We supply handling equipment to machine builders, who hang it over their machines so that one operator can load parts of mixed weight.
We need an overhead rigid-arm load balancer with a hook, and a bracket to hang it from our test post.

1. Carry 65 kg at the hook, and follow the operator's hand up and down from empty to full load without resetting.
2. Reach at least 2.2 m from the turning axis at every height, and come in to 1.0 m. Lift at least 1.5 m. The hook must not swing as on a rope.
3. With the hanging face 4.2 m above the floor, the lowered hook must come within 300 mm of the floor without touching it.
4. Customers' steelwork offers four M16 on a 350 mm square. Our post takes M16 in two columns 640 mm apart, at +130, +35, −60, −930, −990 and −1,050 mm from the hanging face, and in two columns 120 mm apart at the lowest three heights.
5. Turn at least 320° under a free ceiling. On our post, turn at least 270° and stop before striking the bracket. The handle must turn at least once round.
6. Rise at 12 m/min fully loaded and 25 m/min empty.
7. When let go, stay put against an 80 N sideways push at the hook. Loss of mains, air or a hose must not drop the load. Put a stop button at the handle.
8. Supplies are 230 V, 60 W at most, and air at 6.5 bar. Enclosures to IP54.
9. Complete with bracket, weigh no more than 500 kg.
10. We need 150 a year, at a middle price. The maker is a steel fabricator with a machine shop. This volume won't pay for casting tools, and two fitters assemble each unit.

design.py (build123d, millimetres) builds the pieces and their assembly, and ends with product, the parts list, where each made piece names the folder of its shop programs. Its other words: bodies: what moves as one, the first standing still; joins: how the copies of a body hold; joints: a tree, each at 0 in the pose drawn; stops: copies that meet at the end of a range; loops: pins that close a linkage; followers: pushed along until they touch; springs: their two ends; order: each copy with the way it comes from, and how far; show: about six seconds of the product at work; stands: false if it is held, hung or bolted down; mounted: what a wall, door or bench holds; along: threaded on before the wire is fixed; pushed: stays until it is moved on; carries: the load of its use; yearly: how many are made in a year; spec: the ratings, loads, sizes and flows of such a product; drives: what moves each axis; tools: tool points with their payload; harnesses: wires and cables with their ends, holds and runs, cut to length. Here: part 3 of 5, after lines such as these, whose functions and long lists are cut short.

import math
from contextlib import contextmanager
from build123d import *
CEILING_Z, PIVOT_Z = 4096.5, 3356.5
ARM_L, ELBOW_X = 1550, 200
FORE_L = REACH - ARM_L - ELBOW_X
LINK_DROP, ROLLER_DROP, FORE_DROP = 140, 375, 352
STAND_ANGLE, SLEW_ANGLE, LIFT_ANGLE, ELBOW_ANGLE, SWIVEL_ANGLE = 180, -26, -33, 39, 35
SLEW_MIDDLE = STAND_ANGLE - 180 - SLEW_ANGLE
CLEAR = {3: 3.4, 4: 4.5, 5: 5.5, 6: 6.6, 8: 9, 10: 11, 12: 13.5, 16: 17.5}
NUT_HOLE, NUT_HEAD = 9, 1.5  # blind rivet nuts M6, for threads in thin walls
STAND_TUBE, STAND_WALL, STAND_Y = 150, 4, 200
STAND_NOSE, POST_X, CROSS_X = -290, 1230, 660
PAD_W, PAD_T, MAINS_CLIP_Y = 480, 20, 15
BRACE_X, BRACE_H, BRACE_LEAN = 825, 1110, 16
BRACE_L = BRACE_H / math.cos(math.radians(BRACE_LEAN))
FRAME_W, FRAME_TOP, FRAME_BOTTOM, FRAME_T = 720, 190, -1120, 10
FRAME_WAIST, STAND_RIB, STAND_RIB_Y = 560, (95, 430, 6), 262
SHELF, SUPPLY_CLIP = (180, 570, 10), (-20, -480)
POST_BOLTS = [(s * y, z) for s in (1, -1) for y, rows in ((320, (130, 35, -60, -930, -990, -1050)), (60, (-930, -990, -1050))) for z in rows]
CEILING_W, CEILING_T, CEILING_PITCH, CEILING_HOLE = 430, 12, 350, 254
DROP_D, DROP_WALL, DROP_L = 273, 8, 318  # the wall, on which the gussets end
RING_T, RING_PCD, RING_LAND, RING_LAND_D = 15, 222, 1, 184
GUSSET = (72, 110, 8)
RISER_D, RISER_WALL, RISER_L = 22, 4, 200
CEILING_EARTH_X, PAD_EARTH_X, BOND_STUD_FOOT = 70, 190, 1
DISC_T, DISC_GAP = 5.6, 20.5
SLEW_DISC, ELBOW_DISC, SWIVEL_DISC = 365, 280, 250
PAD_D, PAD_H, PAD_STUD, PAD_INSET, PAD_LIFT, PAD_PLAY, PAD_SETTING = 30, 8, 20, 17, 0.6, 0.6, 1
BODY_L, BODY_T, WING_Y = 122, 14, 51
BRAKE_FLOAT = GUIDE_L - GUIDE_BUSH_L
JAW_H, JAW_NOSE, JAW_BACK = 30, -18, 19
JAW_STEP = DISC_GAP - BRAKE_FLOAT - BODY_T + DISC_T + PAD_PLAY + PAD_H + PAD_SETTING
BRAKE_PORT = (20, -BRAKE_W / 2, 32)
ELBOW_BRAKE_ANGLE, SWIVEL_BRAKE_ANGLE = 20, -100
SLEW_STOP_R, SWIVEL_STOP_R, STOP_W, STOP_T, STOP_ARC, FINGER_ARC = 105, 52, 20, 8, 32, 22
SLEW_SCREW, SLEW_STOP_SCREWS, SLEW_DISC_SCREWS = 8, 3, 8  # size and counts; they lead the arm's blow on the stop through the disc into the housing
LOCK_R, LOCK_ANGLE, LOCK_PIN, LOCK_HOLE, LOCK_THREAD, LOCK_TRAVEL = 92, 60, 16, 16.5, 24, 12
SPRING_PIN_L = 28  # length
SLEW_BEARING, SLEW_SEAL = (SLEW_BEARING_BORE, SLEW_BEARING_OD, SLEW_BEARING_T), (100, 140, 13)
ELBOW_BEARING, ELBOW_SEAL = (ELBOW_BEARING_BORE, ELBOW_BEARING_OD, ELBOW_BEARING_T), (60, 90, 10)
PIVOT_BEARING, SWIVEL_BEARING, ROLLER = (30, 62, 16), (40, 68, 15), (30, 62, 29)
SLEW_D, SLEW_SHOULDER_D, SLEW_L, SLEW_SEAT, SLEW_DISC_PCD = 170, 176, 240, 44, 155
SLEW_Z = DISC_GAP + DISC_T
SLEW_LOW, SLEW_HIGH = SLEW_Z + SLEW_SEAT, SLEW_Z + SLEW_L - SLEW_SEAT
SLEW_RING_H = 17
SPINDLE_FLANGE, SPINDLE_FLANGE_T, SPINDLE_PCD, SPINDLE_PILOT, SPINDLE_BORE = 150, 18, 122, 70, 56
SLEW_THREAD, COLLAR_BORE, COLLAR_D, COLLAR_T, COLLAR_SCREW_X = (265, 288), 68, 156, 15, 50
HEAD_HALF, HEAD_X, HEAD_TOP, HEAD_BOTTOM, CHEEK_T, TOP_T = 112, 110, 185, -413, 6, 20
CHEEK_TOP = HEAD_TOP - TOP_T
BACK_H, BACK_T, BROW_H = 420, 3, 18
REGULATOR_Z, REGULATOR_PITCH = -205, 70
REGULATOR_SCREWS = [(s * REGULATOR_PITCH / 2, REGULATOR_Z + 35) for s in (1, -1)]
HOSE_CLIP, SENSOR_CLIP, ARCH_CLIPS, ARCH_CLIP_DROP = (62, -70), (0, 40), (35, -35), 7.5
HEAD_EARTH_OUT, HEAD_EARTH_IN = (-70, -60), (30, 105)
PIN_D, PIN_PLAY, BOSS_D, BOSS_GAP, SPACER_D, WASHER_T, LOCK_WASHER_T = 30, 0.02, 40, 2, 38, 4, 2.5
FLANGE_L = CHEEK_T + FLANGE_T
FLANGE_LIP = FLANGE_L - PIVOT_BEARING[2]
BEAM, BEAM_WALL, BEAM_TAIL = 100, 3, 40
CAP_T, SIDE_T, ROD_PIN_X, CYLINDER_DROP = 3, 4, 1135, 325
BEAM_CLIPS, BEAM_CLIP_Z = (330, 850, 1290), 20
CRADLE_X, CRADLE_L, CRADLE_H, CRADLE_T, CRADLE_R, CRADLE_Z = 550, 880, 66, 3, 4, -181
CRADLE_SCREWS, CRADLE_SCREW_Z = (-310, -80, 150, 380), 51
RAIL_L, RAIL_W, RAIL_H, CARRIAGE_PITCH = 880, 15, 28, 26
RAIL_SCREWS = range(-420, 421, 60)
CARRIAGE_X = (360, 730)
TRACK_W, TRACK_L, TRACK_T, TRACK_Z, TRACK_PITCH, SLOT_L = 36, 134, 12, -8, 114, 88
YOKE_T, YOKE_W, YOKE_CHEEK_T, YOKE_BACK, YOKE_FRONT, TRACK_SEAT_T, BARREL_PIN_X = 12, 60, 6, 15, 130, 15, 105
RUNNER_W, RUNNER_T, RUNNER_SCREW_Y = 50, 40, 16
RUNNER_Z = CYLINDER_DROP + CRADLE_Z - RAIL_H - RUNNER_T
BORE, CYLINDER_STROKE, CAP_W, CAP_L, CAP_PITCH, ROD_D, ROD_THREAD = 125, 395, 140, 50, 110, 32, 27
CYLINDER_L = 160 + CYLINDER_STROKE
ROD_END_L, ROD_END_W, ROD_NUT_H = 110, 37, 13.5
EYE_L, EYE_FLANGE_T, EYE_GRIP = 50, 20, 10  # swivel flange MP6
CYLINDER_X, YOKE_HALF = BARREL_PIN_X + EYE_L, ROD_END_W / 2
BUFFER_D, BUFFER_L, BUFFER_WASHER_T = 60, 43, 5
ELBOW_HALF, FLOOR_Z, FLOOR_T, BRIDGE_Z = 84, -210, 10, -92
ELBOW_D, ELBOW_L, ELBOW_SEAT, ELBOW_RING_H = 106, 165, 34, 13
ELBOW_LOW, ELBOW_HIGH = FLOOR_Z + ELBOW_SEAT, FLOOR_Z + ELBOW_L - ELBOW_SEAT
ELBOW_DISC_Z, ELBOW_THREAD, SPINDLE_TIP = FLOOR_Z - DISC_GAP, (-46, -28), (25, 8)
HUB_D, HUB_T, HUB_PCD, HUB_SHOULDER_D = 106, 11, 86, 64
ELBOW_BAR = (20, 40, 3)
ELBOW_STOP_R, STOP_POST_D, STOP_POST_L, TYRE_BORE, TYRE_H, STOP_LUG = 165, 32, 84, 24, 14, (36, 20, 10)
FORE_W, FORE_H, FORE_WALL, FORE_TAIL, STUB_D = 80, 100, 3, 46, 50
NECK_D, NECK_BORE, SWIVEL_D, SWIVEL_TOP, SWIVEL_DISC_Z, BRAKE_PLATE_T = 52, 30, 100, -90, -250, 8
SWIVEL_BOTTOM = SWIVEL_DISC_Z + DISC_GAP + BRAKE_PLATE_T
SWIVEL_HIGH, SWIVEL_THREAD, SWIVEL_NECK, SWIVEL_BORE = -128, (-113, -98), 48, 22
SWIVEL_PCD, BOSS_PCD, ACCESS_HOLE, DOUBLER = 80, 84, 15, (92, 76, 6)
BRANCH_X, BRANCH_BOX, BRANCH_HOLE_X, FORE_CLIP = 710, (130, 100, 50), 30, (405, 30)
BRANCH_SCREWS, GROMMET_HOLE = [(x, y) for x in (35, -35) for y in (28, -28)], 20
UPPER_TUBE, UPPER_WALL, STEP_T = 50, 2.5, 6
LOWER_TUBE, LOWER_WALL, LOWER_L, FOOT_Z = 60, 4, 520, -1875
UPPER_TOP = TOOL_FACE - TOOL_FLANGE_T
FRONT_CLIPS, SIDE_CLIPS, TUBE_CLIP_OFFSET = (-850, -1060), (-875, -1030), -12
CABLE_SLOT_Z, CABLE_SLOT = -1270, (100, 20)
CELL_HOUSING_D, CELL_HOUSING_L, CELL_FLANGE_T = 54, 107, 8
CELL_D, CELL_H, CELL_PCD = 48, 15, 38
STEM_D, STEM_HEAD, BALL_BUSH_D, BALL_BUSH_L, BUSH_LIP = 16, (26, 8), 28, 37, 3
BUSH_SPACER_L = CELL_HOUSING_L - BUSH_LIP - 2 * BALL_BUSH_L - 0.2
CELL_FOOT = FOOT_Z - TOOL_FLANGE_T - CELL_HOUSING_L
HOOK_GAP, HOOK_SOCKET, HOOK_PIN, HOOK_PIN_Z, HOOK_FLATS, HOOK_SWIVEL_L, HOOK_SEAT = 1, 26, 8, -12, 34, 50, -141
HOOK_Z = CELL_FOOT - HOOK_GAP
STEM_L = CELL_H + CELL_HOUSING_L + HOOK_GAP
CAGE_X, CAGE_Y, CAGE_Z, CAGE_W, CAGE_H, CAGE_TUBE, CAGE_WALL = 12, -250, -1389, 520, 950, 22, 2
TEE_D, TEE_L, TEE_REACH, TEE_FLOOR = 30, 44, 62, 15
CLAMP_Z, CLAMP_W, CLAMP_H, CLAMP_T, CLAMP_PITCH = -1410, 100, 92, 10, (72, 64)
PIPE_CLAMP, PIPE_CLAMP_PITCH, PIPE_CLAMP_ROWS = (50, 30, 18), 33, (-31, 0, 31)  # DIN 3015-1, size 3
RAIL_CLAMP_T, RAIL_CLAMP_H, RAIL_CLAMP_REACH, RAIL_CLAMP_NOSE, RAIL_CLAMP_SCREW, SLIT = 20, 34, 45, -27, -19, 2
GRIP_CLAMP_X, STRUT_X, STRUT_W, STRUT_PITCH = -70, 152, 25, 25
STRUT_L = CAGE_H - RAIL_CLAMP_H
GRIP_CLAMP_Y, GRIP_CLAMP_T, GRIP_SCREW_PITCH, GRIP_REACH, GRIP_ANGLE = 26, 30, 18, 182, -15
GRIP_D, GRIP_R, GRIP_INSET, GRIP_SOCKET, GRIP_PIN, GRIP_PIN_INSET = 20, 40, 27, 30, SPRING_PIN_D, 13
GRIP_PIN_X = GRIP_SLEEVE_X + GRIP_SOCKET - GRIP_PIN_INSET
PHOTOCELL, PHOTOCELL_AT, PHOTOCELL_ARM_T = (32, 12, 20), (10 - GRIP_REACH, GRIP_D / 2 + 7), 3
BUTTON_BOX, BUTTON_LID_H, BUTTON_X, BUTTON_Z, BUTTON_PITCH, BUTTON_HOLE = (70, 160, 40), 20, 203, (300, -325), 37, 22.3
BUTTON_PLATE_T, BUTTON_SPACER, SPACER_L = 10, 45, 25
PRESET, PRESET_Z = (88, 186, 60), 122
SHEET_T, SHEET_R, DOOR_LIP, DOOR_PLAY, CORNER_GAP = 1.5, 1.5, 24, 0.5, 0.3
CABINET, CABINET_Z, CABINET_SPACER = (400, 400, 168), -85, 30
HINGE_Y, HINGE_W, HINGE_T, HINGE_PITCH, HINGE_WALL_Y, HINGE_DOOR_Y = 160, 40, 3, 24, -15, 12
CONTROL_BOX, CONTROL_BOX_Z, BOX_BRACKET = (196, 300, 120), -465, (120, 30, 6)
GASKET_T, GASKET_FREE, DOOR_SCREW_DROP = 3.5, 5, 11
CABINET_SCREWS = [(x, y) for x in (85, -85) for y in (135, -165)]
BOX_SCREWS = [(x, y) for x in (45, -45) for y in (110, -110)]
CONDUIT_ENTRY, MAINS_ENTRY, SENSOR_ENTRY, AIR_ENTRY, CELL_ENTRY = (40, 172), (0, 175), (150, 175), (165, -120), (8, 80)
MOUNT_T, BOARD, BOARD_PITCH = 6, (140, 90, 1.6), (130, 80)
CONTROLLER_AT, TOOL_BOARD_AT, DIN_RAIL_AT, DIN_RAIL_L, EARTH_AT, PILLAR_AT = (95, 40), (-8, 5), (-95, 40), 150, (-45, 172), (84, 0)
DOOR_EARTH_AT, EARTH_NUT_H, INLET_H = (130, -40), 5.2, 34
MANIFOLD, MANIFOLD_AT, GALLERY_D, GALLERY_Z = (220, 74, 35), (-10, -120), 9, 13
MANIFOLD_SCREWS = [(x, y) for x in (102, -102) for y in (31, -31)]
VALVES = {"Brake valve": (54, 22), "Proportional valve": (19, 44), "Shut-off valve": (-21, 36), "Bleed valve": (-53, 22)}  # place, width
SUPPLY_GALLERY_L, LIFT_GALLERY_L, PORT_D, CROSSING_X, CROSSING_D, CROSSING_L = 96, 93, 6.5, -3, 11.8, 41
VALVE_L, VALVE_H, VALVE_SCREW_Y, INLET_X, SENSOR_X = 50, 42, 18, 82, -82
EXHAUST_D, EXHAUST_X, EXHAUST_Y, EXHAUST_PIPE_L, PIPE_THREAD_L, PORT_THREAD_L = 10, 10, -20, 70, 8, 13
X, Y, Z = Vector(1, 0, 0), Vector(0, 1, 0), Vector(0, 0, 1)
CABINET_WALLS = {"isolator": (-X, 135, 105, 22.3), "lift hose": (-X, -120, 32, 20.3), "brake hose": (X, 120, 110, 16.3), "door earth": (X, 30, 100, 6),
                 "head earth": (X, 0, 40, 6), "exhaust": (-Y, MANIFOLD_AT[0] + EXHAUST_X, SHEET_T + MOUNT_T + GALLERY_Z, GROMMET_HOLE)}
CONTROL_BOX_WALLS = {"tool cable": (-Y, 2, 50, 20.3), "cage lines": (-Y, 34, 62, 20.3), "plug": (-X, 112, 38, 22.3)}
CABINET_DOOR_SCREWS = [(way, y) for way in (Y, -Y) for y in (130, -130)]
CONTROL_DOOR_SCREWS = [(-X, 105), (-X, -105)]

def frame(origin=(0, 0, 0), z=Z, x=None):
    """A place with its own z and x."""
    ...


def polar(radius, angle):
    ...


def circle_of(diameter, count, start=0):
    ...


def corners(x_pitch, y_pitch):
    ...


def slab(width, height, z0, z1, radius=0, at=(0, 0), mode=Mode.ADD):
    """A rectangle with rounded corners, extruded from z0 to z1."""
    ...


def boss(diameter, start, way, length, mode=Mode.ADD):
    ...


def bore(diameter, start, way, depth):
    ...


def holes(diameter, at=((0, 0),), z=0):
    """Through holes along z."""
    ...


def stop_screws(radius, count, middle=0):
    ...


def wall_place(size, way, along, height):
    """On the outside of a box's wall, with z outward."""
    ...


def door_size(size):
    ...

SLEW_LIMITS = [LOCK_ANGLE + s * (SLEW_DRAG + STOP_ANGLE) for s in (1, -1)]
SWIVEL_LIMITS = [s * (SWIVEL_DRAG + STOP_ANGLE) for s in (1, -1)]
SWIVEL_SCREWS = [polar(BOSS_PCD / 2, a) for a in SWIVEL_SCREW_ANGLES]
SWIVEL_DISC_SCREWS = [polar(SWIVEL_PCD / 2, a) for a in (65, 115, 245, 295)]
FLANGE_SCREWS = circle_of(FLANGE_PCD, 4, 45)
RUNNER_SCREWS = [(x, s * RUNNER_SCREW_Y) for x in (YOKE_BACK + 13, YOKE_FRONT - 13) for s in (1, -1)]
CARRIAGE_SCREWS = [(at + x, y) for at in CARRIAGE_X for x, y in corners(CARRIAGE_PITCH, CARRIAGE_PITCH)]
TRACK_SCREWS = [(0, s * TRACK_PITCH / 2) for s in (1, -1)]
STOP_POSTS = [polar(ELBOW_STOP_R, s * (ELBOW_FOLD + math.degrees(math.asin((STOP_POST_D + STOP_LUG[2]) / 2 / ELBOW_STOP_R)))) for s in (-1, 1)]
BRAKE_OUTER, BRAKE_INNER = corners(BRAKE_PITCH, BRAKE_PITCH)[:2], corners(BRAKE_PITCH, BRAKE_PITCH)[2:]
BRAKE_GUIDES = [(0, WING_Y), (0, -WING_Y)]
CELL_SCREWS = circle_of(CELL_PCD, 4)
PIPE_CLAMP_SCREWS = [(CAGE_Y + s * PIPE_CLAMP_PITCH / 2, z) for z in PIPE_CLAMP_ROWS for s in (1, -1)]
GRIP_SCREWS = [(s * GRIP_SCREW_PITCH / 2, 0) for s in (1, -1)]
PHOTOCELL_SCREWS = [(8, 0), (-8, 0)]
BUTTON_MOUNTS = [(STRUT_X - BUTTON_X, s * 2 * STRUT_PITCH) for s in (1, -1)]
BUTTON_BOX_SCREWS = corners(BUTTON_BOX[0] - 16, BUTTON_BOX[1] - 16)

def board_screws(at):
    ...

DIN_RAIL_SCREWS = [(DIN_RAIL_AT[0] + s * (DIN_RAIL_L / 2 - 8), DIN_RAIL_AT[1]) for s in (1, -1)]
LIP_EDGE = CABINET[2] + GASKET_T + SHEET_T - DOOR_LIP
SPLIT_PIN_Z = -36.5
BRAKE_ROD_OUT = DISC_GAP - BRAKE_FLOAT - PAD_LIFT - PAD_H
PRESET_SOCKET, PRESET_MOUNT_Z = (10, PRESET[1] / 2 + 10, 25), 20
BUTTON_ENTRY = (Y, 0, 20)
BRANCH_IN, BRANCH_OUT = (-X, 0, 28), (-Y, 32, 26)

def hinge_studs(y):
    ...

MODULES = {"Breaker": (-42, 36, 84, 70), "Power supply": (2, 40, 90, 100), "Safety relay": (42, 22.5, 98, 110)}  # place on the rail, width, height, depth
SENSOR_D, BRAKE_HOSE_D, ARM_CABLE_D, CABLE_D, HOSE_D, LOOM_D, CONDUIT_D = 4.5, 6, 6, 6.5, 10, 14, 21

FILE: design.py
def clip_eye(line):
    """Where a P-clip holds its line, from its screw; the line runs along x."""
    return 0, -line / 2 - 12, line / 2 + 2.5


def p_clip(line):
    _, y, z = clip_eye(line)
    with BuildPart() as p:
        boss(line + 4.8, (-7.5, y, z), X, 15)
        slab(15, 8 - y, 0, 2, at=(0, (8 + y) / 2))
        bore(line, (-7.5, y, z), X, 15)
        holes(CLEAR[6])
    return p.part


def make_conduit_clip():
    return p_clip(CONDUIT_D)


def make_hose_clip():
    return p_clip(HOSE_D)


def make_cable_clip():
    return p_clip(CABLE_D)


def make_loom_clip():
    return p_clip(LOOM_D)


def make_sensor_clip():
    return p_clip(SENSOR_D)


# The links' own frames

STAND = Pos(0, 0, CEILING_Z) * Rot(0, 0, STAND_ANGLE)
HEAD = Pos(0, 0, PIVOT_Z) * Rot(0, 0, SLEW_ANGLE)
SLEW = HEAD * Pos(0, 0, HEAD_TOP)
ARM = HEAD * Rot(0, -LIFT_ANGLE, 0)
LEVEL = HEAD * Pos(0, 0, -LINK_DROP) * Rot(0, -LIFT_ANGLE, 0)
ROLLER_X = -ROLLER_DROP * math.sin(math.radians(LIFT_ANGLE))
RUN = ARM * Pos(ROLLER_X, 0, -CYLINDER_DROP)
BARREL = RUN * frame((CYLINDER_X, 0, 0), X)
TIP = ARM * Pos(ARM_L, 0, 0) * Rot(0, LIFT_ANGLE, 0)
ELBOW = TIP * Pos(ELBOW_X, 0, 0)
FORE = ELBOW * Pos(0, 0, -FORE_DROP) * Rot(0, 0, ELBOW_ANGLE)
SWIVEL = FORE * Pos(FORE_L, 0, 0)
TOOL = SWIVEL * Rot(0, 0, SWIVEL_ANGLE)
CAGE = TOOL * Pos(CAGE_X, CAGE_Y, CAGE_Z)
GRIP = CAGE * Pos(GRIP_CLAMP_X, GRIP_CLAMP_Y, 0) * Rot(0, 0, GRIP_ANGLE)
HOOK = TOOL * Pos(0, 0, HOOK_Z) * Rot(0, 0, -20)
CAB = HEAD * frame((0, HEAD_HALF + CHEEK_T + CABINET_SPACER, CABINET_Z), Y, -X)
PANEL = CAB * Pos(0, 0, SHEET_T + MOUNT_T)
BLOCK = PANEL * Pos(*MANIFOLD_AT, MANIFOLD[2])
BOX = TOOL * frame((0, -UPPER_TUBE / 2 - BOX_BRACKET[2], CONTROL_BOX_Z), -Y)
BRANCH = FORE * frame((BRANCH_X, -FORE_W / 2 - NUT_HEAD, 0), -Y)
REAR = HEAD * frame((-HEAD_X + 5, 0, 0), -X, -Y)
FLIP = Rot(180, 0, 0)

# Fitting: every copy gets its place, its body, its joins and its step of the order
# Screws go in with thread locker and air fittings with sealant; neither is listed as a join

PLACES, BODIES, JOINS, STEPS = {}, {"mount": []}, [], [[]]


def point(place, *at):
    return [round(v, 3) for v in (place * Pos(*(at or (0, 0, 0)))).position]


def heading(place, way=Z):
    return [round(v, 6) for v in (place * Pos(way)).position - place.position]


def place_of(copy):
    piece, _, number = copy.rpartition("-")
    return PLACES[piece][int(number) - 1]


def new_copy(piece, body, place):
    PLACES.setdefault(piece, []).append(place)
    BODIES.setdefault(body, []).append(f"{piece}-{len(PLACES[piece])}")
    return BODIES[body][-1]


def fit(piece, body, place, way=Z, travel=60, **joins):
    """One copy, which comes from its own `way`; joins as weld=[copies]."""
    copy = new_copy(piece, body, place)
    STEPS[-1].append({"put": [copy], "from": heading(place, way), "travel": travel})
    JOINS.extend([copy, other, kind] for kind, others in joins.items() for other in others)
    return copy


def fit_together(parts, way, travel=60):
    """Several (piece, body, place) in one step."""
    names = [new_copy(*part) for part in parts]
    STEPS[-1].append({"put": names, "from": way, "travel": travel})
    return list(names)


def pattern(piece, body, place, points, z=0, travel=None):
    """Screws, washers or spacers at points of a face."""
    length = piece.rpartition("x")[2]
    return fit_together([(piece, body, place * Pos(x, y, z)) for x, y in points], heading(place), travel or (int(length) + 2 if length.isdigit() else 20))


@contextmanager
def group(name, way, travel, then=None):
    """What is built aside and then put in as one; `then` is a second move of its way out."""
    STEPS.append([])
    yield
    steps = STEPS.pop()
    coming = {"path": [list(Vector(way) * travel), list(then)]} if then else {"from": list(way), "travel": travel}
    STEPS[-1] += [{"group": name, "steps": steps}, {"put": ["@" + name], **coming}]


def mirrored(points):
    """The same points, seen from the other face."""
    return [(x, -y) for x, y in points]


def fit_stop(piece, body, place, wall, screws, size):
    """place: on the face that carries the block, with x through its middle; the screws come through the wall."""
    block = fit(piece, body, place, travel=20)
    pattern(f"Countersunk screw {size}", body, place * FLIP, screws, wall)
    return block


def fit_gland(kind, body, place, wall=None):
    """place: on the outside of the wall, z outward. A wall that isn't tapped takes a nut."""
    copy = fit(kind, body, place, travel=15)
    if wall:
        fit(kind.replace("Small", "Cable").replace("Loom", "Hose") + " nut", body, place * Pos(0, 0, -wall) * FLIP, travel=10)
    return copy


def fit_rivet_nuts(body, place, points, wall, piece="Rivet nut"):
    """Gives the level of their heads."""
    JOINS.extend([copy, wall, "crimp"] for copy in pattern(piece, body, place, points))
    return place * Pos(0, 0, NUT_HEAD)


def fit_clip(kind, body, place, wall=None, nut="Rivet nut"):
    """A thin wall takes a rivet nut."""
    if wall:
        place = fit_rivet_nuts(body, place, [(0, 0)], wall, nut)
    copy = fit(kind, body, place, travel=20)
    pattern(f"Button screw M6x{8 if not wall else 18 if nut == 'Rivet nut' else 20}", body, place, [(0, 0)], 2)
    return copy


def both_sides(place, half):
    return [place * frame((0, s * half, 0), s * Y) for s in (1, -1)]


def fit_pin(piece, body, place, half, bolts=("Hex bolt M10x20", "Hex bolt M10x20")):
    fit(piece, body, place * frame(z=-Y), travel=2 * half + 10)
    for side, bolt in zip(both_sides(place, half), bolts):
        fit("End washer", body, side, travel=10)
        fit("Pin lock washer", body, side * Pos(0, 0, WASHER_T), travel=10)
        fit(bolt, body, side * Pos(0, 0, WASHER_T + LOCK_WASHER_T), travel=25)


def fit_pivot(place, half, holder, turner, piece, sensed=False):
    """The pin clamps both inner rings, the spacers and the boss; the outer rings sit in flanges on the cheeks."""
    for side, free in zip(both_sides(place, half), (False, sensed)):
        fit("Pivot spacer", turner, side * Pos(0, 0, -BOSS_GAP), travel=30)
        flange = fit("Bearing flange", holder, side, travel=30)
        pattern("Cap screw M6x18", holder, side, FLANGE_SCREWS[1::2] if free else FLANGE_SCREWS, FLANGE_L)
        seat = side * Pos(0, 0, FLANGE_LIP)
        outer, _ = fit_together([("Pivot outer ring", holder, seat), ("Pivot inner ring", turner, seat)], heading(side), 30)
        JOINS.append([outer, flange, "press"])
    fit_pin(piece, turner, place, half + FLANGE_L, ("Hex bolt M10x20", "Magnet bolt" if sensed else "Hex bolt M10x20"))


def fit_bond_stud(body, place, steel):
    """Masked in painting. Its nut goes on over the lead's ring, but is listed here"""
    copy = fit("Bond stud", body, place, travel=20, weld=[steel])
    fit("Earth nut", body, place * Pos(0, 0, BOND_STUD_FOOT + 1), travel=20)
    return copy


BRAKES = {}


def fit_brake(name, body, centre, disc_d, fork):
    """centre: the middle of the disc's face, with x toward the brake and z toward its cylinder.
    The caliper floats on two guide screws, so both pads press alike; once released, two springs push it back against the screws' heads."""
    face = centre * Pos(disc_d / 2 - PAD_INSET, 0, DISC_GAP)
    place, caliper = face * Pos(0, 0, -BRAKE_FLOAT), name + " caliper"
    JOINS.extend([bush, fork, "press"] for bush in pattern("Guide bush", body, face, BRAKE_GUIDES, travel=25))
    with group(name, heading(place, X), 120):
        cylinder, piston = fit_together([("Brake cylinder", caliper, place), ("Brake piston", name, place)], heading(place))
        fit("Brake pad", name, place * Pos(0, 0, -BRAKE_ROD_OUT) * FLIP, travel=25)
        fit("Brake body", caliper, place * FLIP, travel=30)
        pattern("Cap screw M8x20", caliper, place * FLIP, BRAKE_INNER, BODY_T - 9)
        with group(name + " jaw", heading(place, -Z), 30):
            fit("Brake jaw", caliper, place * Pos(0, 0, -BODY_T - JAW_H))
            fit("Brake pad", caliper, place * Pos(0, 0, PAD_SETTING - BODY_T - JAW_STEP), travel=40)
            fit("Pad nut", caliper, place * Pos(0, 0, -BODY_T - JAW_H) * FLIP, travel=10)
        pattern("Cap screw M8x60", caliper, place * FLIP, BRAKE_OUTER, BODY_T + JAW_H)
    springs = fit_together([("Return spring", caliper, place * Pos(*at)) for at in BRAKE_GUIDES], heading(place, X), 50)
    pattern("Guide screw", caliper, place, BRAKE_GUIDES, travel=40)
    BRAKES[name] = {"on": body, "caliper": caliper, "place": place, "by": [cylinder, piston], "springs": springs,
                    "port": fit("Brake fitting", caliper, place * frame(BRAKE_PORT, -Y), travel=12)}


# Stand bracket, MIG welded
post_face = STAND * frame((POST_X + FRAME_T, 0, 0), -X, -Y)
stand_frame = fit("Stand frame", "mount", post_face)
shelf = fit("Stand shelf", "mount", STAND * Pos(POST_X - SHELF[0] / 2, 0, PAD_T - BRACE_H - SHELF[2]), -X, weld=[stand_frame])
beams = []
for y in (STAND_Y, -STAND_Y):
    brace = fit("Stand brace", "mount", STAND * Pos(BRACE_X, y, PAD_T) * Rot(0, -BRACE_LEAN, 0) * Pos(0, 0, -BRACE_L), weld=[shelf])
    nose = STAND * frame((STAND_NOSE, y, PAD_T + STAND_TUBE / 2), X)
    beams.append(fit("Stand beam", "mount", nose, Y, weld=[stand_frame, brace]))
    fit("Stand cap", "mount", nose * FLIP, weld=beams[-1:])
    rib = STAND * frame((POST_X, math.copysign(STAND_RIB_Y, y) - STAND_RIB[2] / 2, PAD_T), Y, -X)
    fit("Stand rib", "mount", rib, math.copysign(1, y) * Z, weld=[stand_frame, beams[-1]])
cross_tube = fit("Stand cross tube", "mount", STAND * frame((CROSS_X, STAND_Y - STAND_TUBE / 2, PAD_T + STAND_TUBE / 2), -Y), Y, 200, weld=beams)
pad = fit("Stand pad", "mount", STAND, -Z, weld=beams)
stand_bond = fit_bond_stud("mount", STAND * Pos(PAD_EARTH_X, 0, PAD_T), pad)
post_bolts = pattern("Hex bolt M16x30", "mount", post_face, POST_BOLTS, FRAME_T, 35)

# A1: head, spindle, bearings, housing and drop tube go under the bracket as one
with group("slew unit", -Z, RISER_L + 50):
    with group("head weldment", -Z, 50):
        top = fit("Head top", "head", SLEW * Pos(0, 0, -TOP_T))
        cheeks = [fit("Sensor cheek", "head", HEAD * frame((0, -HEAD_HALF, 0), -Y), -Y, weld=[top]),
                  fit("Cabinet cheek", "head", HEAD * frame((0, HEAD_HALF + CHEEK_T, 0), -Y), -Y, weld=[top])]
        head_back = fit("Head back", "head", REAR * Pos(0, 0, -BACK_T), travel=120, weld=[top, *cheeks])
        fit("Head brow", "head", HEAD * frame((HEAD_X - CHEEK_T, 0, CHEEK_TOP - BROW_H / 2), X), weld=[top, *cheeks])
        slew_limits = [fit("Head stop", "head", SLEW * Rot(0, 0, angle), weld=[top]) for angle in SLEW_LIMITS]
        head_bonds = [fit_bond_stud("head", place, head_back) for place in (REAR * Pos(*HEAD_EARTH_OUT), REAR * Pos(*HEAD_EARTH_IN, -BACK_T) * FLIP)]
    spindle = fit("Slew spindle", "head", SLEW, travel=20)
    pattern("Cap screw M12x35", "head", SLEW * FLIP, circle_of(SPINDLE_PCD, 8, 22.5), TOP_T)
    slew_drag = fit("Slew drag ring", "slew ring", SLEW * Rot(0, 0, LOCK_ANGLE), travel=330)
    lock_place = SLEW * Pos(*polar(LOCK_R, LOCK_ANGLE), -TOP_T) * FLIP
    slew_lock = fit_together([("Lock body", "head", lock_place), ("Lock pin", "slew lock", lock_place)], heading(lock_place), 40)
    housing_foot = SLEW * Pos(0, 0, SLEW_Z) * Rot(0, 0, SLEW_MIDDLE + LOCK_ANGLE + 180)
    low, high = SLEW * Pos(0, 0, SLEW_LOW) * FLIP, SLEW * Pos(0, 0, SLEW_HIGH)
    # As on a wheel's hub, the lower seal keeps its cone in the housing; the upper cone and seal follow on the spindle
    with group("slew bearing housing", Z, 330):
        housing = fit("Slew housing", "mount", housing_foot)
        fit("Housing flange", "mount", STAND * Pos(0, 0, -CEILING_T - DROP_L - 2 * RING_T), -Z, 200, weld=[housing])
        for seat in (low, high):
            fit("Slew bearing outer ring", "mount", seat, press=[housing])
        fit("Slew bearing inner ring", "head", low)
        fit("Slew seal", "mount", low * Pos(0, 0, SLEW_SEAT - SLEW_SEAL[2]), press=[housing])
        with group("slew disc and stop", -Z, 60):
            fit("Slew disc", "mount", housing_foot * FLIP)
            slew_stop = fit_stop("Slew stop", "mount", housing_foot * FLIP * Pos(0, 0, DISC_T), DISC_T, stop_screws(SLEW_STOP_R, SLEW_STOP_SCREWS), f"M{SLEW_SCREW}x16")
        pattern(f"Countersunk screw M{SLEW_SCREW}x16", "mount", housing_foot * FLIP, circle_of(SLEW_DISC_PCD, SLEW_DISC_SCREWS), DISC_T)
    fit("Slew bearing inner ring", "head", high, travel=100)
    fit("Slew seal ring", "head", high * Pos(0, 0, SLEW_BEARING[2]), travel=80)
    fit("Slew seal", "mount", high * Pos(0, 0, SLEW_SEAT - SLEW_SEAL[2]), travel=80, press=[housing])
    fit("Slew nut", "head", high * Pos(0, 0, SLEW_BEARING[2] + SLEW_RING_H))
    halves = [SLEW * Pos(0, 0, SLEW_THREAD[1] + 0.5) * Rot(0, 0, a) for a in (0, 180)]
    for half in halves:
        fit("Catch collar", "head", half, Y, clamp=[spindle])
    for half in halves:
        fit("Cap screw M6x30", "head", half * frame((COLLAR_SCREW_X, 16, COLLAR_T / 2), Y))
    with group("drop tube weldment", Z, 150):
        ceiling = fit("Ceiling plate", "mount", STAND * Pos(0, 0, -CEILING_T))
        drop = fit("Drop tube", "mount", STAND * Pos(0, 0, -CEILING_T - DROP_L), -Z, weld=[ceiling])
        fit("Tube ring", "mount", STAND * Pos(0, 0, -CEILING_T - DROP_L - RING_T), -Z, weld=[drop])
        for a in range(45, 360, 90):
            fit("Gusset", "mount", STAND * Rot(0, 0, a) * frame((DROP_D / 2, GUSSET[2] / 2, -CEILING_T), -Y), X, weld=[ceiling, drop])
        fit("Mains riser", "mount", STAND, weld=[ceiling])
        ceiling_bonds = [fit_bond_stud("mount", STAND * Pos(s * CEILING_EARTH_X, 0, 0), ceiling) for s in (1, -1)]
    pattern("Cap screw M12x30", "mount", STAND, circle_of(RING_PCD, 8, 22.5), -CEILING_T - DROP_L)
    mains_top = fit_gland("Cable gland", "mount", STAND * Pos(0, 0, RISER_L))
pattern("Ceiling washer", "mount", STAND * FLIP, corners(CEILING_PITCH, CEILING_PITCH), CEILING_T)
pattern("Hex bolt M16x35", "mount", STAND * FLIP, corners(CEILING_PITCH, CEILING_PITCH), CEILING_T + 4)
fit_brake("slew brake", "head", SLEW * frame((0, 0, DISC_GAP), -Z, -X), SLEW_DISC, top)


# A2: main arm, levelling link, runner and cylinder
def fit_bosses(body, place, member):
    for piece, x, half in (("Root boss", 0, HEAD_HALF), ("Tip boss", ARM_L, ELBOW_HALF)):
        fit(piece, body, place * frame((x, BOSS_GAP - half, 0), Y), travel=180, weld=[member])


with group("main arm weldment", heading(ARM, X), 300):
    beam = fit("Main beam", "arm", ARM * frame(z=X))
    fit_bosses("arm", ARM, beam)
    fit("Beam cap", "arm", ARM * frame((-BEAM_TAIL, 0, 0), -X), weld=[beam])
    fit("Beam cap", "arm", ARM * frame((ARM_L + BEAM_TAIL, 0, 0), X), weld=[beam])
    fit("Side plate", "arm", ARM * frame((0, -BEAM / 2, 0), -Y), weld=[beam])
    fit("Side plate", "arm", ARM * frame((0, BEAM / 2 + SIDE_T, 0), -Y), -Z, weld=[beam])
fit_pivot(HEAD, HEAD_HALF, "head", "arm", "Root pin", sensed=True)
with group("levelling link", heading(ARM, -Z), 90, -450 * Z):
    link = fit("Levelling link", "link", LEVEL * frame(z=X))
    fit_bosses("link", LEVEL, link)
fit_pivot(HEAD * Pos(0, 0, -LINK_DROP), HEAD_HALF, "head", "link", "Root pin")

cradle_place = ARM * Pos(CRADLE_X, 0, CRADLE_Z)
with group("lift drive", heading(ARM, -Z), 300):
    rail_face = Pos(0, 0, RUNNER_Z + RUNNER_T + RAIL_H) * FLIP
    fit_together([("Guide rail", "arm", cradle_place * FLIP), *[("Carriage", "runner", RUN * Pos(x, 0, 0) * rail_face) for x in CARRIAGE_X]], heading(ARM))
    fit("Runner", "runner", RUN * Pos(0, 0, RUNNER_Z), -Z)
    pattern("Cap screw M4x45", "runner", RUN * FLIP, CARRIAGE_SCREWS, -RUNNER_Z)
    with group("yoke", heading(ARM, -Z), 30):
        yoke = fit("Yoke plate", "runner", RUN * Pos(0, 0, RUNNER_Z - YOKE_T))
        cheeks = [fit("Yoke cheek", "runner", RUN * frame((0, y, 0), -Y), -Y, weld=[yoke]) for y in (-YOKE_HALF, YOKE_HALF + YOKE_CHEEK_T)]
        track_back = RUN * frame((ROLLER[1] / 2 + TRACK_T, 0, TRACK_Z), -X)
        fit("Track seat", "runner", track_back * Pos(0, 0, -TRACK_SEAT_T), travel=110, weld=cheeks)
        fit("Track", "runner", track_back, travel=100)
        pattern("Countersunk screw M6x20", "runner", track_back, TRACK_SCREWS, TRACK_T)
    pattern("Cap screw M8x50", "runner", RUN, RUNNER_SCREWS, RUNNER_Z + RUNNER_T)
    # The cylinder hangs between two ball eyes, free of side load. They only take up misalignment and have no joints here
    with group("cylinder", heading(ARM, -Z), 150):
        shoulder = ARM * frame((ROD_PIN_X - ROD_END_L - ROD_NUT_H, 0, -CYLINDER_DROP), X)
        lift_cylinder = fit_together([("Cylinder barrel", "runner", BARREL), ("Piston rod", "arm", shoulder)], heading(BARREL))
        fit("Barrel eye", "runner", BARREL * FLIP)
        pattern("Cap screw M12x25", "runner", BARREL * FLIP, corners(CAP_PITCH, CAP_PITCH), EYE_GRIP)
        fit("Lift buffer", "arm", shoulder * Pos(0, 0, -BUFFER_WASHER_T - BUFFER_L), travel=160, press=lift_cylinder[1:])
        fit("Buffer washer", "arm", shoulder * Pos(0, 0, -BUFFER_WASHER_T), travel=65)
        fit("Rod nut", "arm", shoulder)
        fit("Rod end", "arm", shoulder * Pos(0, 0, ROD_NUT_H))
        fit("Vent filter", "runner", BARREL * frame((-CAP_W / 2, 0, CYLINDER_L - 28), -X))
    fit_pin("Barrel pin", "runner", RUN * Pos(BARREL_PIN_X, 0, 0), YOKE_HALF + YOKE_CHEEK_T)
    with group("cradle and nuts", heading(ARM), 60):
        cradle = fit("Cradle", "arm", cradle_place)
        for side in both_sides(cradle_place * Pos(0, 0, CRADLE_SCREW_Z), BEAM / 2 - CRADLE_T):
            JOINS += [[copy, cradle, "press"] for copy in pattern("Cradle nut", "arm", side * FLIP, [(x, 0) for x in CRADLE_SCREWS])]
    pattern("Button screw M5x10", "arm", cradle_place, [(x, 0) for x in RAIL_SCREWS], CRADLE_T)
for side in both_sides(cradle_place * Pos(0, 0, CRADLE_SCREW_Z), BEAM / 2 + SIDE_T):
    pattern("Button screw M6x12", "arm", side, [(x, 0) for x in CRADLE_SCREWS])
rod_pin = ARM * Pos(ROD_PIN_X, 0, -CYLINDER_DROP)
for side in both_sides(rod_pin, ROD_END_W / 2):
    fit("Rod spacer", "arm", side, X, 80)
fit_pin("Rod pin", "arm", rod_pin, BEAM / 2 + SIDE_T)
roller_pin = HEAD * Pos(0, 0, -ROLLER_DROP)
roller_seat = roller_pin * frame((0, -ROLLER[2] / 2, 0), Y)
fit_together([("Roller inner ring", "head", roller_seat), ("Roller outer ring", "roller", roller_seat)], heading(ARM, -Z), 150)
for side in both_sides(roller_pin, HEAD_HALF):
    fit("Roller sleeve", "head", side, travel=120)
fit_pin("Root pin", "head", roller_pin, HEAD_HALF + FLANGE_L)
burst_valve = fit("Burst valve", "runner", BARREL * frame((-CAP_W / 2, 0, 28), -X, -Z))
sensor_side = both_sides(HEAD, HEAD_HALF + FLANGE_L)[1]
pattern("Short spacer", "head", sensor_side, FLANGE_SCREWS[::2])
angle_sensor = fit("Angle sensor", "head", sensor_side * Pos(0, 0, SPACER_L))
pattern("Cap screw M6x45", "head", sensor_side, FLANGE_SCREWS[::2], SPACER_L + 2)

# A3: the forearm's spindle goes into the elbow head, and both are pinned to the arms
elbow_disc = ELBOW * Rot(0, 0, ELBOW_ANGLE) * Pos(0, 0, ELBOW_DISC_Z)
with group("elbow unit", heading(TIP, X), 250):
    with group("forearm weldment", -Z, 50):
        forearm = fit("Forearm", "forearm", FORE * frame(z=X))
        with group("elbow spindle and hub", Z, 120):
            spindle = fit("Elbow spindle", "forearm", ELBOW, weld=[forearm])
            fit("Disc hub", "forearm", elbow_disc * Pos(0, 0, -DISC_T - HUB_T), travel=270, weld=[spindle])
        stop_lug = fit("Stop lug", "forearm", FORE * frame((ELBOW_STOP_R, STOP_LUG[2] / 2, FORE_H / 2), -Y), Y, 30, weld=[forearm])
        doubler = fit("Forearm doubler", "forearm", SWIVEL * Pos(0, 0, -FORE_H / 2 - DOUBLER[2]), -Z, weld=[forearm])
        fit("Swivel boss", "forearm", SWIVEL, -Z, weld=[doubler])
        fit("Forearm cap", "forearm", FORE * frame((-FORE_TAIL, 0, 0), -X), weld=[forearm])
        fit("Forearm cap", "forearm", FORE * frame((FORE_L + FORE_TAIL, 0, 0), X), weld=[forearm])
    fit("Elbow disc", "forearm", elbow_disc * Pos(0, 0, -DISC_T), travel=260)
    pattern("Countersunk screw M6x16", "forearm", elbow_disc, circle_of(HUB_PCD, 6, 30))
    low, high = ELBOW * Pos(0, 0, ELBOW_LOW) * FLIP, ELBOW * Pos(0, 0, ELBOW_HIGH)
    with group("elbow head", Z, 250):
        floor = fit("Elbow floor", "elbow head", ELBOW * Pos(0, 0, FLOOR_Z))
        housing = fit("Elbow housing", "elbow head", ELBOW * Pos(0, 0, FLOOR_Z), weld=[floor])
        bridge = fit("Elbow bridge", "elbow head", ELBOW * Pos(0, 0, BRIDGE_Z), weld=[housing])
        cheeks = [fit("Elbow cheek", "elbow head", TIP * frame((0, y, 0), -Y), way, weld=[floor, bridge]) for y, way in ((-ELBOW_HALF, Z), (ELBOW_HALF + CHEEK_T, -Z))]
        fit("Elbow bar", "elbow head", ELBOW * frame((67, ELBOW_HALF, BRIDGE_Z + CHEEK_T + ELBOW_BAR[1] / 2), -Y), X, weld=cheeks)
        posts = fit_together([("Stop post", "elbow head", ELBOW * Pos(*at, FLOOR_Z)) for at in STOP_POSTS], heading(ELBOW, -Z), 20)
        pattern("Cap screw M12x30", "elbow head", ELBOW, STOP_POSTS, FLOOR_Z + FLOOR_T)
        elbow_limits = [fit("Stop tyre", "elbow head", place_of(post) * Pos(0, 0, -STOP_POST_L), -Z, 20, press=[post]) for post in posts]
        for seat in (low, high):
            fit("Elbow bearing outer ring", "elbow head", seat, press=[housing])
        fit("Elbow bearing inner ring", "forearm", low)
        fit("Elbow seal", "elbow head", low * Pos(0, 0, ELBOW_SEAT - ELBOW_SEAL[2]), press=[housing])
    fit("Elbow bearing inner ring", "forearm", high, travel=100)
    fit("Elbow seal ring", "forearm", high * Pos(0, 0, ELBOW_BEARING[2]), travel=80)
    fit("Elbow seal", "elbow head", high * Pos(0, 0, ELBOW_SEAT - ELBOW_SEAL[2]), travel=80, press=[housing])
    fit("Elbow nut", "forearm", high * Pos(0, 0, ELBOW_BEARING[2] + ELBOW_RING_H))
    fit("Spindle cap", "forearm", ELBOW * Pos(0, 0, SPINDLE_TIP[1]), press=[spindle])
fit_pivot(TIP, ELBOW_HALF, "elbow head", "arm", "Tip pin")
fit_pivot(TIP * Pos(0, 0, -LINK_DROP), ELBOW_HALF, "elbow head", "link", "Tip pin")
fit_brake("elbow brake", "elbow head", ELBOW * Rot(0, 0, ELBOW_BRAKE_ANGLE) * Pos(0, 0, ELBOW_DISC_Z), ELBOW_DISC, floor)

# A4: the swivel
swivel_disc = TOOL * Pos(0, 0, SWIVEL_DISC_Z)
with group("swivel unit", -Z, 40):
    fit("Swivel spindle", "tool", TOOL)
    with group("swivel disc and stops", Z, 170):
        fit("Swivel disc", "tool", swivel_disc * Pos(0, 0, -DISC_T))
        swivel_limits = [fit_stop("Swivel stop", "tool", swivel_disc * Rot(0, 0, angle), DISC_T, stop_screws(SWIVEL_STOP_R, 2), "M6x12") for angle in SWIVEL_LIMITS]
    pattern("Countersunk screw M6x16", "tool", swivel_disc, SWIVEL_DISC_SCREWS)
    swivel_drag = fit("Swivel drag ring", "swivel ring", swivel_disc, travel=170)
    with group("swivel bearing housing", Z, 160):
        housing = fit("Swivel housing", "forearm", SWIVEL)
        for seat in (SWIVEL * Pos(0, 0, SWIVEL_BOTTOM + SWIVEL_BEARING[2]) * FLIP, SWIVEL * Pos(0, 0, SWIVEL_HIGH)):
            outer, _ = fit_together([("Swivel outer ring", "forearm", seat), ("Swivel inner ring", "tool", seat)], heading(seat))
            JOINS.append([outer, housing, "press"])
        underside = SWIVEL * Pos(0, 0, SWIVEL_BOTTOM - BRAKE_PLATE_T)
        with group("brake plate and stop", -Z, 60):
            brake_plate = fit("Brake plate", "forearm", underside)
            swivel_stop = fit_stop("Swivel stop", "forearm", underside * Rot(0, 0, SWIVEL_ANGLE + 180) * FLIP, BRAKE_PLATE_T, stop_screws(SWIVEL_STOP_R, 2), "M6x16")
        pattern("Countersunk screw M6x20", "forearm", underside * FLIP, circle_of(SWIVEL_PCD, 4))
    fit("Swivel nut", "tool", TOOL * Pos(0, 0, SWIVEL_THREAD[0]), travel=40)
pattern("Cap screw M8x30", "forearm", SWIVEL, SWIVEL_SCREWS, SWIVEL_TOP + 10, 170)
pattern("Access plug", "forearm", SWIVEL, SWIVEL_SCREWS, FORE_H / 2)
fit_brake("swivel brake", "forearm", SWIVEL * Rot(0, 0, SWIVEL_BRAKE_ANGLE) * Pos(0, 0, SWIVEL_DISC_Z), SWIVEL_DISC, brake_plate)

# Tool tube
with group("tool tube weldment", -Z, 30):
    upper = fit("Upper tube", "tool", TOOL * Pos(0, 0, UPPER_TOP))
    fit("Tool flange", "tool", TOOL * Pos(0, 0, UPPER_TOP), weld=[upper])
    step = fit("Step plate", "tool", TOOL * Pos(0, 0, FOOT_Z + LOWER_L), -Z, weld=[upper])
    lower = fit("Lower tube", "tool", TOOL * Pos(0, 0, FOOT_Z), -Z, weld=[step])
    fit("Foot flange", "tool", TOOL * Pos(0, 0, FOOT_Z) * FLIP, weld=[lower])
    for _, y in BOX_SCREWS[:2]:
        fit("Box bracket", "tool", BOX * Pos(0, y, -BOX_BRACKET[2]), weld=[upper])
pattern("Cap screw M8x22", "tool", TOOL * FLIP, circle_of(SWIVEL_PCD, 4), -UPPER_TOP)
fit("Tube grommet", "tool", BOX * Pos(*CELL_ENTRY, -BOX_BRACKET[2]), travel=15)
fit("Slot grommet", "tool", TOOL * frame((0, -UPPER_TUBE / 2, CABLE_SLOT_Z), -Y, Z), travel=15)
front_clips = [fit_clip("Loom clip", "tool", TOOL * frame((TUBE_CLIP_OFFSET, -UPPER_TUBE / 2, z), -Y, Z), upper) for z in FRONT_CLIPS]
side_clips = [fit_clip("Loom clip", "tool", TOOL * frame((UPPER_TUBE / 2, TUBE_CLIP_OFFSET, z), X, -Z), upper) for z in SIDE_CLIPS]


# Handle cage; knob, buttons and grip move within their bought units and have no joints here
def fit_rail_clamp(place, way, travel, rail, piece="Rail clamp", thickness=RAIL_CLAMP_T):
    """place: on the tube's axis, with x toward what the clamp carries and y toward the screw heads."""
    fit(piece, "tool", place * Pos(0, 0, -thickness / 2), way, travel, clamp=[rail])
    fit("Cap screw M5x30", "tool", place * frame((RAIL_CLAMP_SCREW, RAIL_CLAMP_H / 2, 0), Y), travel=35)
    return place * frame((RAIL_CLAMP_REACH, RAIL_CLAMP_H / 2, 0), Y)


arm_face = TOOL * frame((LOWER_TUBE / 2, 0, CLAMP_Z), X)
fit("Cage arm", "tool", arm_face, clamp=[lower])
fit("Clamp plate", "tool", arm_face * FLIP * Pos(0, 0, LOWER_TUBE), clamp=[lower])
pattern("Hex bolt M8x80", "tool", arm_face * FLIP, corners(*CLAMP_PITCH), LOWER_TUBE + CLAMP_T)
pipe_clamps = pattern("Pipe clamp half", "tool", arm_face * FLIP, [(CAGE_Y, z) for z in PIPE_CLAMP_ROWS])
with group("cage", heading(TOOL, -X), 30, heading(TOOL, -400 * Y)):
    cage_post = fit("Cage post", "tool", CAGE)
    preset_screw = fit_rail_clamp(CAGE * frame((0, 0, PRESET_Z), -Z, Y), -Z, 400, cage_post)
    carriers, corner_tees = [], {1: [], -1: []}
    for up in (1, -1):
        level = CAGE * Pos(0, 0, up * CAGE_H / 2)
        tee = fit("Tee fitting", "tool", level * frame(z=X, x=-up * Z), -X, clamp=[cage_post])
        rail = fit("Cage rail", "tool", level * frame(z=X), travel=300, clamp=[tee])
        fit_rail_clamp(level * frame((GRIP_CLAMP_X, 0, 0), X), -Z, 220, rail, "Grip clamp", GRIP_CLAMP_T)
        carriers.append(fit_rail_clamp(level * frame((STRUT_X, 0, 0), up * X), up * Z, 220, rail))
        for s in (1, -1):
            corner_tees[s].append(fit("Tee fitting", "tool", level * frame((s * CAGE_W / 2, 0, 0), Z, -s * X), -X, clamp=[rail]))
    strut = fit("Button strut", "tool", CAGE * Pos(STRUT_X, RAIL_CLAMP_REACH, 0), Y)
    # The bar is pinned into a sensor at each end. A level pull loads the two against each other, so their sum is the hand's lift alone
    with group("sensing grip", heading(CAGE, Y), 60):
        bar = fit("Grip bar", "tool", GRIP * frame((-GRIP_REACH, 0, 0), -Y))
        grip_sensors = [fit("Grip sensor", "tool", GRIP * frame((0, 0, up * STRUT_L / 2), -up * Z), X) for up in (1, -1)]
        for sensor in grip_sensors:
            fit("Spring pin", "tool", place_of(sensor) * frame((GRIP_PIN_X, SPRING_PIN_L / 2, GRIP_INSET), Y, Z), travel=35, press=[bar])
            fit("Set screw", "tool", place_of(sensor) * Pos(GRIP_PIN_X, 0, GRIP_INSET + GRIP_D / 2 + 6), travel=15)
    clamp_face = CAGE_H / 2 + RAIL_CLAMP_H / 2
    pattern("Cap screw M6x50", "tool", GRIP * FLIP, GRIP_SCREWS, clamp_face)
    with group("photocell and arm", Z, 40):
        fit("Photocell arm", "tool", GRIP * Pos(0, 0, clamp_face))
        photocell = fit("Photocell", "tool", GRIP * Pos(*PHOTOCELL_AT, clamp_face) * FLIP)
        pattern("Button screw M3x8", "tool", GRIP * Pos(*PHOTOCELL_AT, clamp_face), PHOTOCELL_SCREWS, PHOTOCELL_ARM_T)
    pattern("Cap screw M6x50", "tool", GRIP, GRIP_SCREWS, clamp_face + PHOTOCELL_ARM_T)
    for seat in carriers:
        fit("Cap screw M6x45", "tool", seat)
    for s in (1, -1):
        upright = fit("Cage upright", "tool", CAGE * Pos(s * CAGE_W / 2, 0, 0), travel=CAGE_H + 60, clamp=corner_tees[s])
        for up in (1, -1):
            fit("Tube plug", "tool", CAGE * frame((s * CAGE_W / 2, 0, up * (CAGE_H + TEE_L) / 2), up * Z), press=[upright])
pipe_clamps += fit_together([("Pipe clamp half", "tool", arm_face * Pos(CAGE_Y, z, -2 * PIPE_CLAMP[2])) for z in PIPE_CLAMP_ROWS], heading(TOOL, -X), 30)
JOINS += [[half, cage_post, "clamp"] for half in pipe_clamps]
pattern("Cap screw M6x45", "tool", arm_face * FLIP, PIPE_CLAMP_SCREWS, 2 * PIPE_CLAMP[2])
fit("Short spacer", "tool", preset_screw * Pos(0, 0, -RAIL_CLAMP_H) * FLIP)
preset_back = CAGE * frame((-RAIL_CLAMP_H / 2 - SPACER_L - PRESET[0] / 2, RAIL_CLAMP_REACH + PRESET_MOUNT_Z, PRESET_Z), -Y)
preset_unit, _ = fit_together([("Preset unit", "tool", preset_back), ("Preset knob", "tool", preset_back * Pos(0, -28, PRESET[2] + 6))], heading(preset_back), 100)
fit("Cap screw M6x70", "tool", preset_screw, travel=72)

# Button boxes; the upper one's gland points down, the lower one's up
STATIONS = []
for z, turn, name in zip(BUTTON_Z, (180, 0), ("upper", "lower")):
    plate_face = CAGE * frame((BUTTON_X, RAIL_CLAMP_REACH + STRUT_W / 2 + BUTTON_SPACER, z), -Y)
    pattern("Long spacer", "tool", plate_face * FLIP, BUTTON_MOUNTS, -BUTTON_SPACER)
    fit("Button plate", "tool", plate_face * Pos(0, 0, -BUTTON_PLATE_T), -Z)
    pattern("Cap screw M6x80", "tool", plate_face, BUTTON_MOUNTS, BUTTON_SPACER + STRUT_W)
    base = plate_face * Rot(0, 0, turn)
    fit("Button box", "tool", base)
    pattern("Cap screw M4x16", "tool", plate_face * FLIP, mirrored(BUTTON_BOX_SCREWS[::3]), BUTTON_PLATE_T)
    STATIONS.append({"name": name, "base": base, "gland": fit_gland("Small gland", "tool", base * wall_place(BUTTON_BOX, *BUTTON_ENTRY), 3)})


def fit_clinch_nuts(body, place, size, screws, box):
    for way, along in screws:
        wall = place * wall_place(size, way, along, size[2] - DOOR_SCREW_DROP)
        fit("Clinch nut", body, wall * Pos(0, 0, -SHEET_T) * FLIP, travel=10, press=[box])
        fit("Lip washer", body, wall, travel=10, glue=[box])


def seal_corners(piece, body, place, size, box):
    for (x, y), angle in zip(corners(size[0] - 2 * SHEET_T, size[1] - 2 * SHEET_T), (180, 90, 270, 0)):
        copy = new_copy(piece, body, place * Pos(x, y, SHEET_T) * Rot(0, 0, angle))
        STEPS[-1].append({"put": [copy], "in_place": "poured"})
        JOINS.append([copy, box, "glue"])


def fit_earth_stud(place, sheet):
    """place: on the sheet's far face, z along the stud. The second nut goes on over the lead's ring, but is listed here"""
    copy = fit("Earth stud", "head", place, -Z, 20, press=[sheet])
    for z in (SHEET_T, SHEET_T + EARTH_NUT_H + 1):
        fit("Earth nut", "head", place * Pos(0, 0, z), travel=20)
    return copy


def fit_panel_part(piece, body, place, wall):
    copy = fit(piece, body, place)
    fit("Button nut", body, place * Pos(0, 0, -wall) * FLIP, travel=42)
    return copy


# Control box on the tool
box_walls = {name: BOX * wall_place(CONTROL_BOX, *hole[:3]) for name, hole in CONTROL_BOX_WALLS.items()}
with group("control box", heading(BOX), 60):
    box = fit("Control box", "tool", BOX)
    seal_corners("Control seal", "tool", BOX, CONTROL_BOX, box)
    fit_clinch_nuts("tool", BOX, CONTROL_BOX, CONTROL_DOOR_SCREWS, box)
    for at in board_screws(TOOL_BOARD_AT):
        fit("Clinch standoff", "tool", BOX * Pos(*at), -Z, 15, press=[box])
    fit("Door pillar", "tool", BOX * Pos(*PILLAR_AT, SHEET_T))
    fit("Button screw M6x12", "tool", BOX * Pos(*PILLAR_AT) * FLIP)
    box_grommet = fit("Box grommet", "tool", BOX * Pos(*CELL_ENTRY, SHEET_T), travel=10)
    fit("Tool board", "tool", BOX * Pos(*TOOL_BOARD_AT, 10), travel=130)
    pattern("Button screw M3x6", "tool", BOX, board_screws(TOOL_BOARD_AT), 10 + BOARD[2])
    tool_gland = fit_gland("Loom gland", "tool", box_walls["tool cable"], SHEET_T)
    cage_gland = fit_gland("Loom gland", "tool", box_walls["cage lines"], SHEET_T)
    fit_panel_part("Vent plug", "tool", box_walls["plug"], SHEET_T)
pattern("Button screw M6x8", "tool", BOX, BOX_SCREWS, SHEET_T)

# Valve cabinet on the head
cabinet_walls = {name: CAB * wall_place(CABINET, *hole[:3]) for name, hole in CABINET_WALLS.items()}
hinge_places = [CAB * wall_place(CABINET, X, s * HINGE_Y, LIP_EDGE) for s in (1, -1)]


def fit_hinge_studs(sheet, y, z):
    for place in hinge_places:
        for at in hinge_studs(y):
            fit("Hinge stud", "head", place * Pos(*at, z), -Z, 15, press=[sheet])


pattern("Cabinet spacer", "head", CAB, CABINET_SCREWS, -CABINET_SPACER)
with group("cabinet", heading(CAB), 80):
    box = fit("Cabinet", "head", CAB)
    fit_clinch_nuts("head", CAB, CABINET, CABINET_DOOR_SCREWS, box)
    fit_hinge_studs(box, HINGE_WALL_Y, -SHEET_T)
    seal_corners("Cabinet seal", "head", CAB, CABINET, box)
    earth_studs = {"mains": fit_earth_stud(CAB * Pos(*EARTH_AT), box), "wall": fit_earth_stud(cabinet_walls["door earth"] * FLIP, box),
                   "outside": fit_earth_stud(cabinet_walls["head earth"] * Pos(0, 0, -SHEET_T), box)}
    cabinet_conduit = fit_gland("Conduit gland", "head", CAB * Pos(*CONDUIT_ENTRY) * FLIP, SHEET_T)
    mains_gland = fit_gland("Cable gland", "head", CAB * Pos(*MAINS_ENTRY) * FLIP, SHEET_T)
    sensor_gland = fit_gland("Small gland", "head", CAB * Pos(*SENSOR_ENTRY) * FLIP, SHEET_T)
    air_gland = fit_gland("Hose gland", "head", CAB * Pos(*AIR_ENTRY) * FLIP, SHEET_T)
    fit("Mounting plate", "head", CAB * Pos(0, 0, SHEET_T), travel=180)  # earthed through the bare seats under its four screws
    with group("valve block", heading(CAB), 180):
        fit("Manifold", "head", BLOCK * Pos(0, 0, -MANIFOLD[2]))
        for way, along in ((X, 0), (Y, CROSSING_X), (X, EXHAUST_Y), (-X, EXHAUST_Y)):
            fit("Manifold plug", "head", BLOCK * wall_place(MANIFOLD, way, along, GALLERY_Z - MANIFOLD[2]))
        air_inlet = fit("Check valve", "head", BLOCK * Pos(INLET_X, 0, 0))
        air_outlet = fit("Manifold fitting", "head", BLOCK * wall_place(MANIFOLD, -X, 0, GALLERY_Z - MANIFOLD[2]))
        fit("Pressure sensor", "head", BLOCK * Pos(SENSOR_X, 0, 0))
        for name, (x, _) in VALVES.items():
            fit(name, "head", BLOCK * Pos(x, 0, 0), travel=100)
            pattern("Cap screw M4x50", "head", BLOCK, [(x, VALVE_SCREW_Y), (x, -VALVE_SCREW_Y)], VALVE_H)
    pattern("Cap screw M4x40", "head", BLOCK, MANIFOLD_SCREWS)
    fit("Exhaust grommet", "head", cabinet_walls["exhaust"], travel=15)
    exhaust = BLOCK * wall_place(MANIFOLD, -Y, EXHAUST_X, GALLERY_Z - MANIFOLD[2]) * Pos(0, 0, -PIPE_THREAD_L)
    fit("Exhaust pipe", "head", exhaust, travel=80)
    fit("Silencer", "head", exhaust * Pos(0, 0, EXHAUST_PIPE_L - PIPE_THREAD_L), travel=15)
    din_rail = fit("DIN rail", "head", PANEL * Pos(*DIN_RAIL_AT), travel=180)
    pattern("Button screw M4x6", "head", PANEL, DIN_RAIL_SCREWS, 1)
    for name, (x, *_) in MODULES.items():
        fit(name, "head", PANEL * Pos(*DIN_RAIL_AT) * Pos(x, 0, 0), travel=180, snap=[din_rail])
    pattern("Board standoff", "head", PANEL, board_screws(CONTROLLER_AT))
    fit("Controller board", "head", PANEL * Pos(*CONTROLLER_AT, 10), travel=170)
    pattern("Button screw M3x6", "head", PANEL, board_screws(CONTROLLER_AT), 10 + BOARD[2])
    lift_gland = fit_gland("Hose gland", "head", cabinet_walls["lift hose"], SHEET_T)
    brake_gland = fit_gland("Cable gland", "head", cabinet_walls["brake hose"], SHEET_T)
    isolator = fit_panel_part("Isolator", "head", cabinet_walls["isolator"], SHEET_T)
pattern("Cap screw M6x45", "head", PANEL, CABINET_SCREWS)
regulator_seat = fit_rivet_nuts("head", REAR, REGULATOR_SCREWS, head_back)
regulator = fit("Filter regulator", "head", regulator_seat * Pos(0, REGULATOR_Z, 0))
pattern("Button screw M6x18", "head", regulator_seat, REGULATOR_SCREWS, 3)

# Branch box and clips; clips and glands are tightened only once their lines are in
fit("Forearm grommet", "forearm", BRANCH * Pos(BRANCH_HOLE_X, 0, -NUT_HEAD), travel=15)
fit_rivet_nuts("forearm", BRANCH * Pos(0, 0, -NUT_HEAD), BRANCH_SCREWS, forearm)

fit("Branch box", "forearm", BRANCH)
pattern("Button screw M6x18", "forearm", BRANCH, BRANCH_SCREWS, 3)
branch_in = fit_gland("Conduit gland", "forearm", BRANCH * wall_place(BRANCH_BOX, *BRANCH_IN), 3)
branch_out = fit_gland("Conduit gland", "forearm", BRANCH * wall_place(BRANCH_BOX, *BRANCH_OUT), 3)
beam_clips = [fit_clip("Conduit clip", "arm", ARM * frame((x, -BEAM / 2, BEAM_CLIP_Z), -Y), beam) for x in BEAM_CLIPS]
fore_clip = fit_clip("Conduit clip", "forearm", FORE * frame((FORE_CLIP[0], -FORE_W / 2, FORE_CLIP[1]), -Y) * Rot(0, 0, 20), forearm)
supply_clip = fit_clip("Hose clip", "mount", post_face * Pos(*SUPPLY_CLIP, FRAME_T) * Rot(0, 0, 90))
mains_clip = fit_clip("Cable clip", "mount", STAND * Pos(CROSS_X, MAINS_CLIP_Y, PAD_T + STAND_TUBE), cross_tube, "Long rivet nut")
sensor_clip = fit_clip("Sensor clip", "head", REAR * Pos(*SENSOR_CLIP), head_back)
arch_clips = [fit_clip("Hose clip", "head", SLEW * frame((HEAD_X + 5, y, -ARCH_CLIP_DROP), X)) for y in ARCH_CLIPS]
hose_post = HEAD * frame((HOSE_CLIP[0], -HEAD_HALF - CHEEK_T, HOSE_CLIP[1]), -Y) * Rot(0, 0, 75)
fit("Short spacer", "head", hose_post)
hose_clip = fit("Hose clip", "head", hose_post * Pos(0, 0, SPACER_L))
WIRED_AFTER = fit("Cap screw M6x35", "head", hose_post * Pos(0, 0, SPACER_L + 2))

# The hook unit is plugged to its cable and screwed on. The load hangs on the stem's head by a secured pin, and turns in the hook's own bearing
cell_foot = TOOL * Pos(0, 0, CELL_FOOT)
with group("hook unit", -Z, 40):
    fit("Cell housing", "tool", cell_foot)
    for piece, z in (("Hook bush", 0), ("Bush spacer", BALL_BUSH_L), ("Hook bush", BALL_BUSH_L + BUSH_SPACER_L)):
        fit(piece, "tool", cell_foot * Pos(0, 0, BUSH_LIP + z), travel=CELL_HOUSING_L)
    load_cell = fit("Load cell", "tool", cell_foot * Pos(0, 0, CELL_HOUSING_L))
    pattern("Cap screw M3x20", "tool", place_of(load_cell), CELL_SCREWS, CELL_H - 1)
    fit("Hook stem", "tool", HOOK * frame((0, 0, STEM_L), -Z, Y), -Z, 160)
    _, hook = fit_together([("Hook swivel", "tool", HOOK), ("Hook", "hook", HOOK)], heading(HOOK, -Z), 30)
    pin_head = HOOK * frame((0, -HOOK_FLATS / 2, HOOK_PIN_Z), -Y)
    fit("Clevis pin", "tool", pin_head, travel=45)
    fit("Washer", "tool", pin_head * Pos(0, 0, -HOOK_FLATS) * FLIP, travel=10)
    STEPS[-1].append({"put": [new_copy("Split pin", "tool", pin_head * frame((0, 0, SPLIT_PIN_Z), Y))], "in_place": "opened"})
pattern("Cap screw M8x20", "tool", cell_foot * FLIP, circle_of(SWIVEL_PCD, 4), CELL_FLANGE_T - CELL_HOUSING_L)


# Doors and lids close once the lines are in
def fit_door(name, body, place, size, screws, hinged=False):
    outside = place * Pos(0, 0, size[2] + GASKET_T + SHEET_T) * FLIP
    with group(name.lower() + " door", heading(place), 40):
        door = fit(name + " door", body, outside)
        if hinged:
            fit_hinge_studs(door, HINGE_DOOR_Y, DOOR_PLAY)
            earth_studs["door"] = fit_earth_stud(outside * Pos(*DOOR_EARTH_AT), door)
        fit(name + " gasket", body, outside * Pos(0, 0, SHEET_T), glue=[door])
    for way, along in screws:
        fit("Button screw M4x8", body, place * wall_place(door_size(size), way, along, size[2] - DOOR_SCREW_DROP), travel=10)


# The cabinet's door swings on its hinges only with its screws out, and has no joint here
fit_door("Cabinet", "head", CAB, CABINET, CABINET_DOOR_SCREWS, hinged=True)
for place in hinge_places:
    fit_together([("Wall leaf", "head", place), ("Door leaf", "head", place)], heading(place), 20)
    pattern("Hinge nut", "head", place, hinge_studs(HINGE_WALL_Y), HINGE_T)
    pattern("Hinge nut", "head", place, hinge_studs(HINGE_DOOR_Y), DOOR_PLAY + SHEET_T + HINGE_T)
fit_door("Control", "tool", BOX, CONTROL_BOX, CONTROL_DOOR_SCREWS)
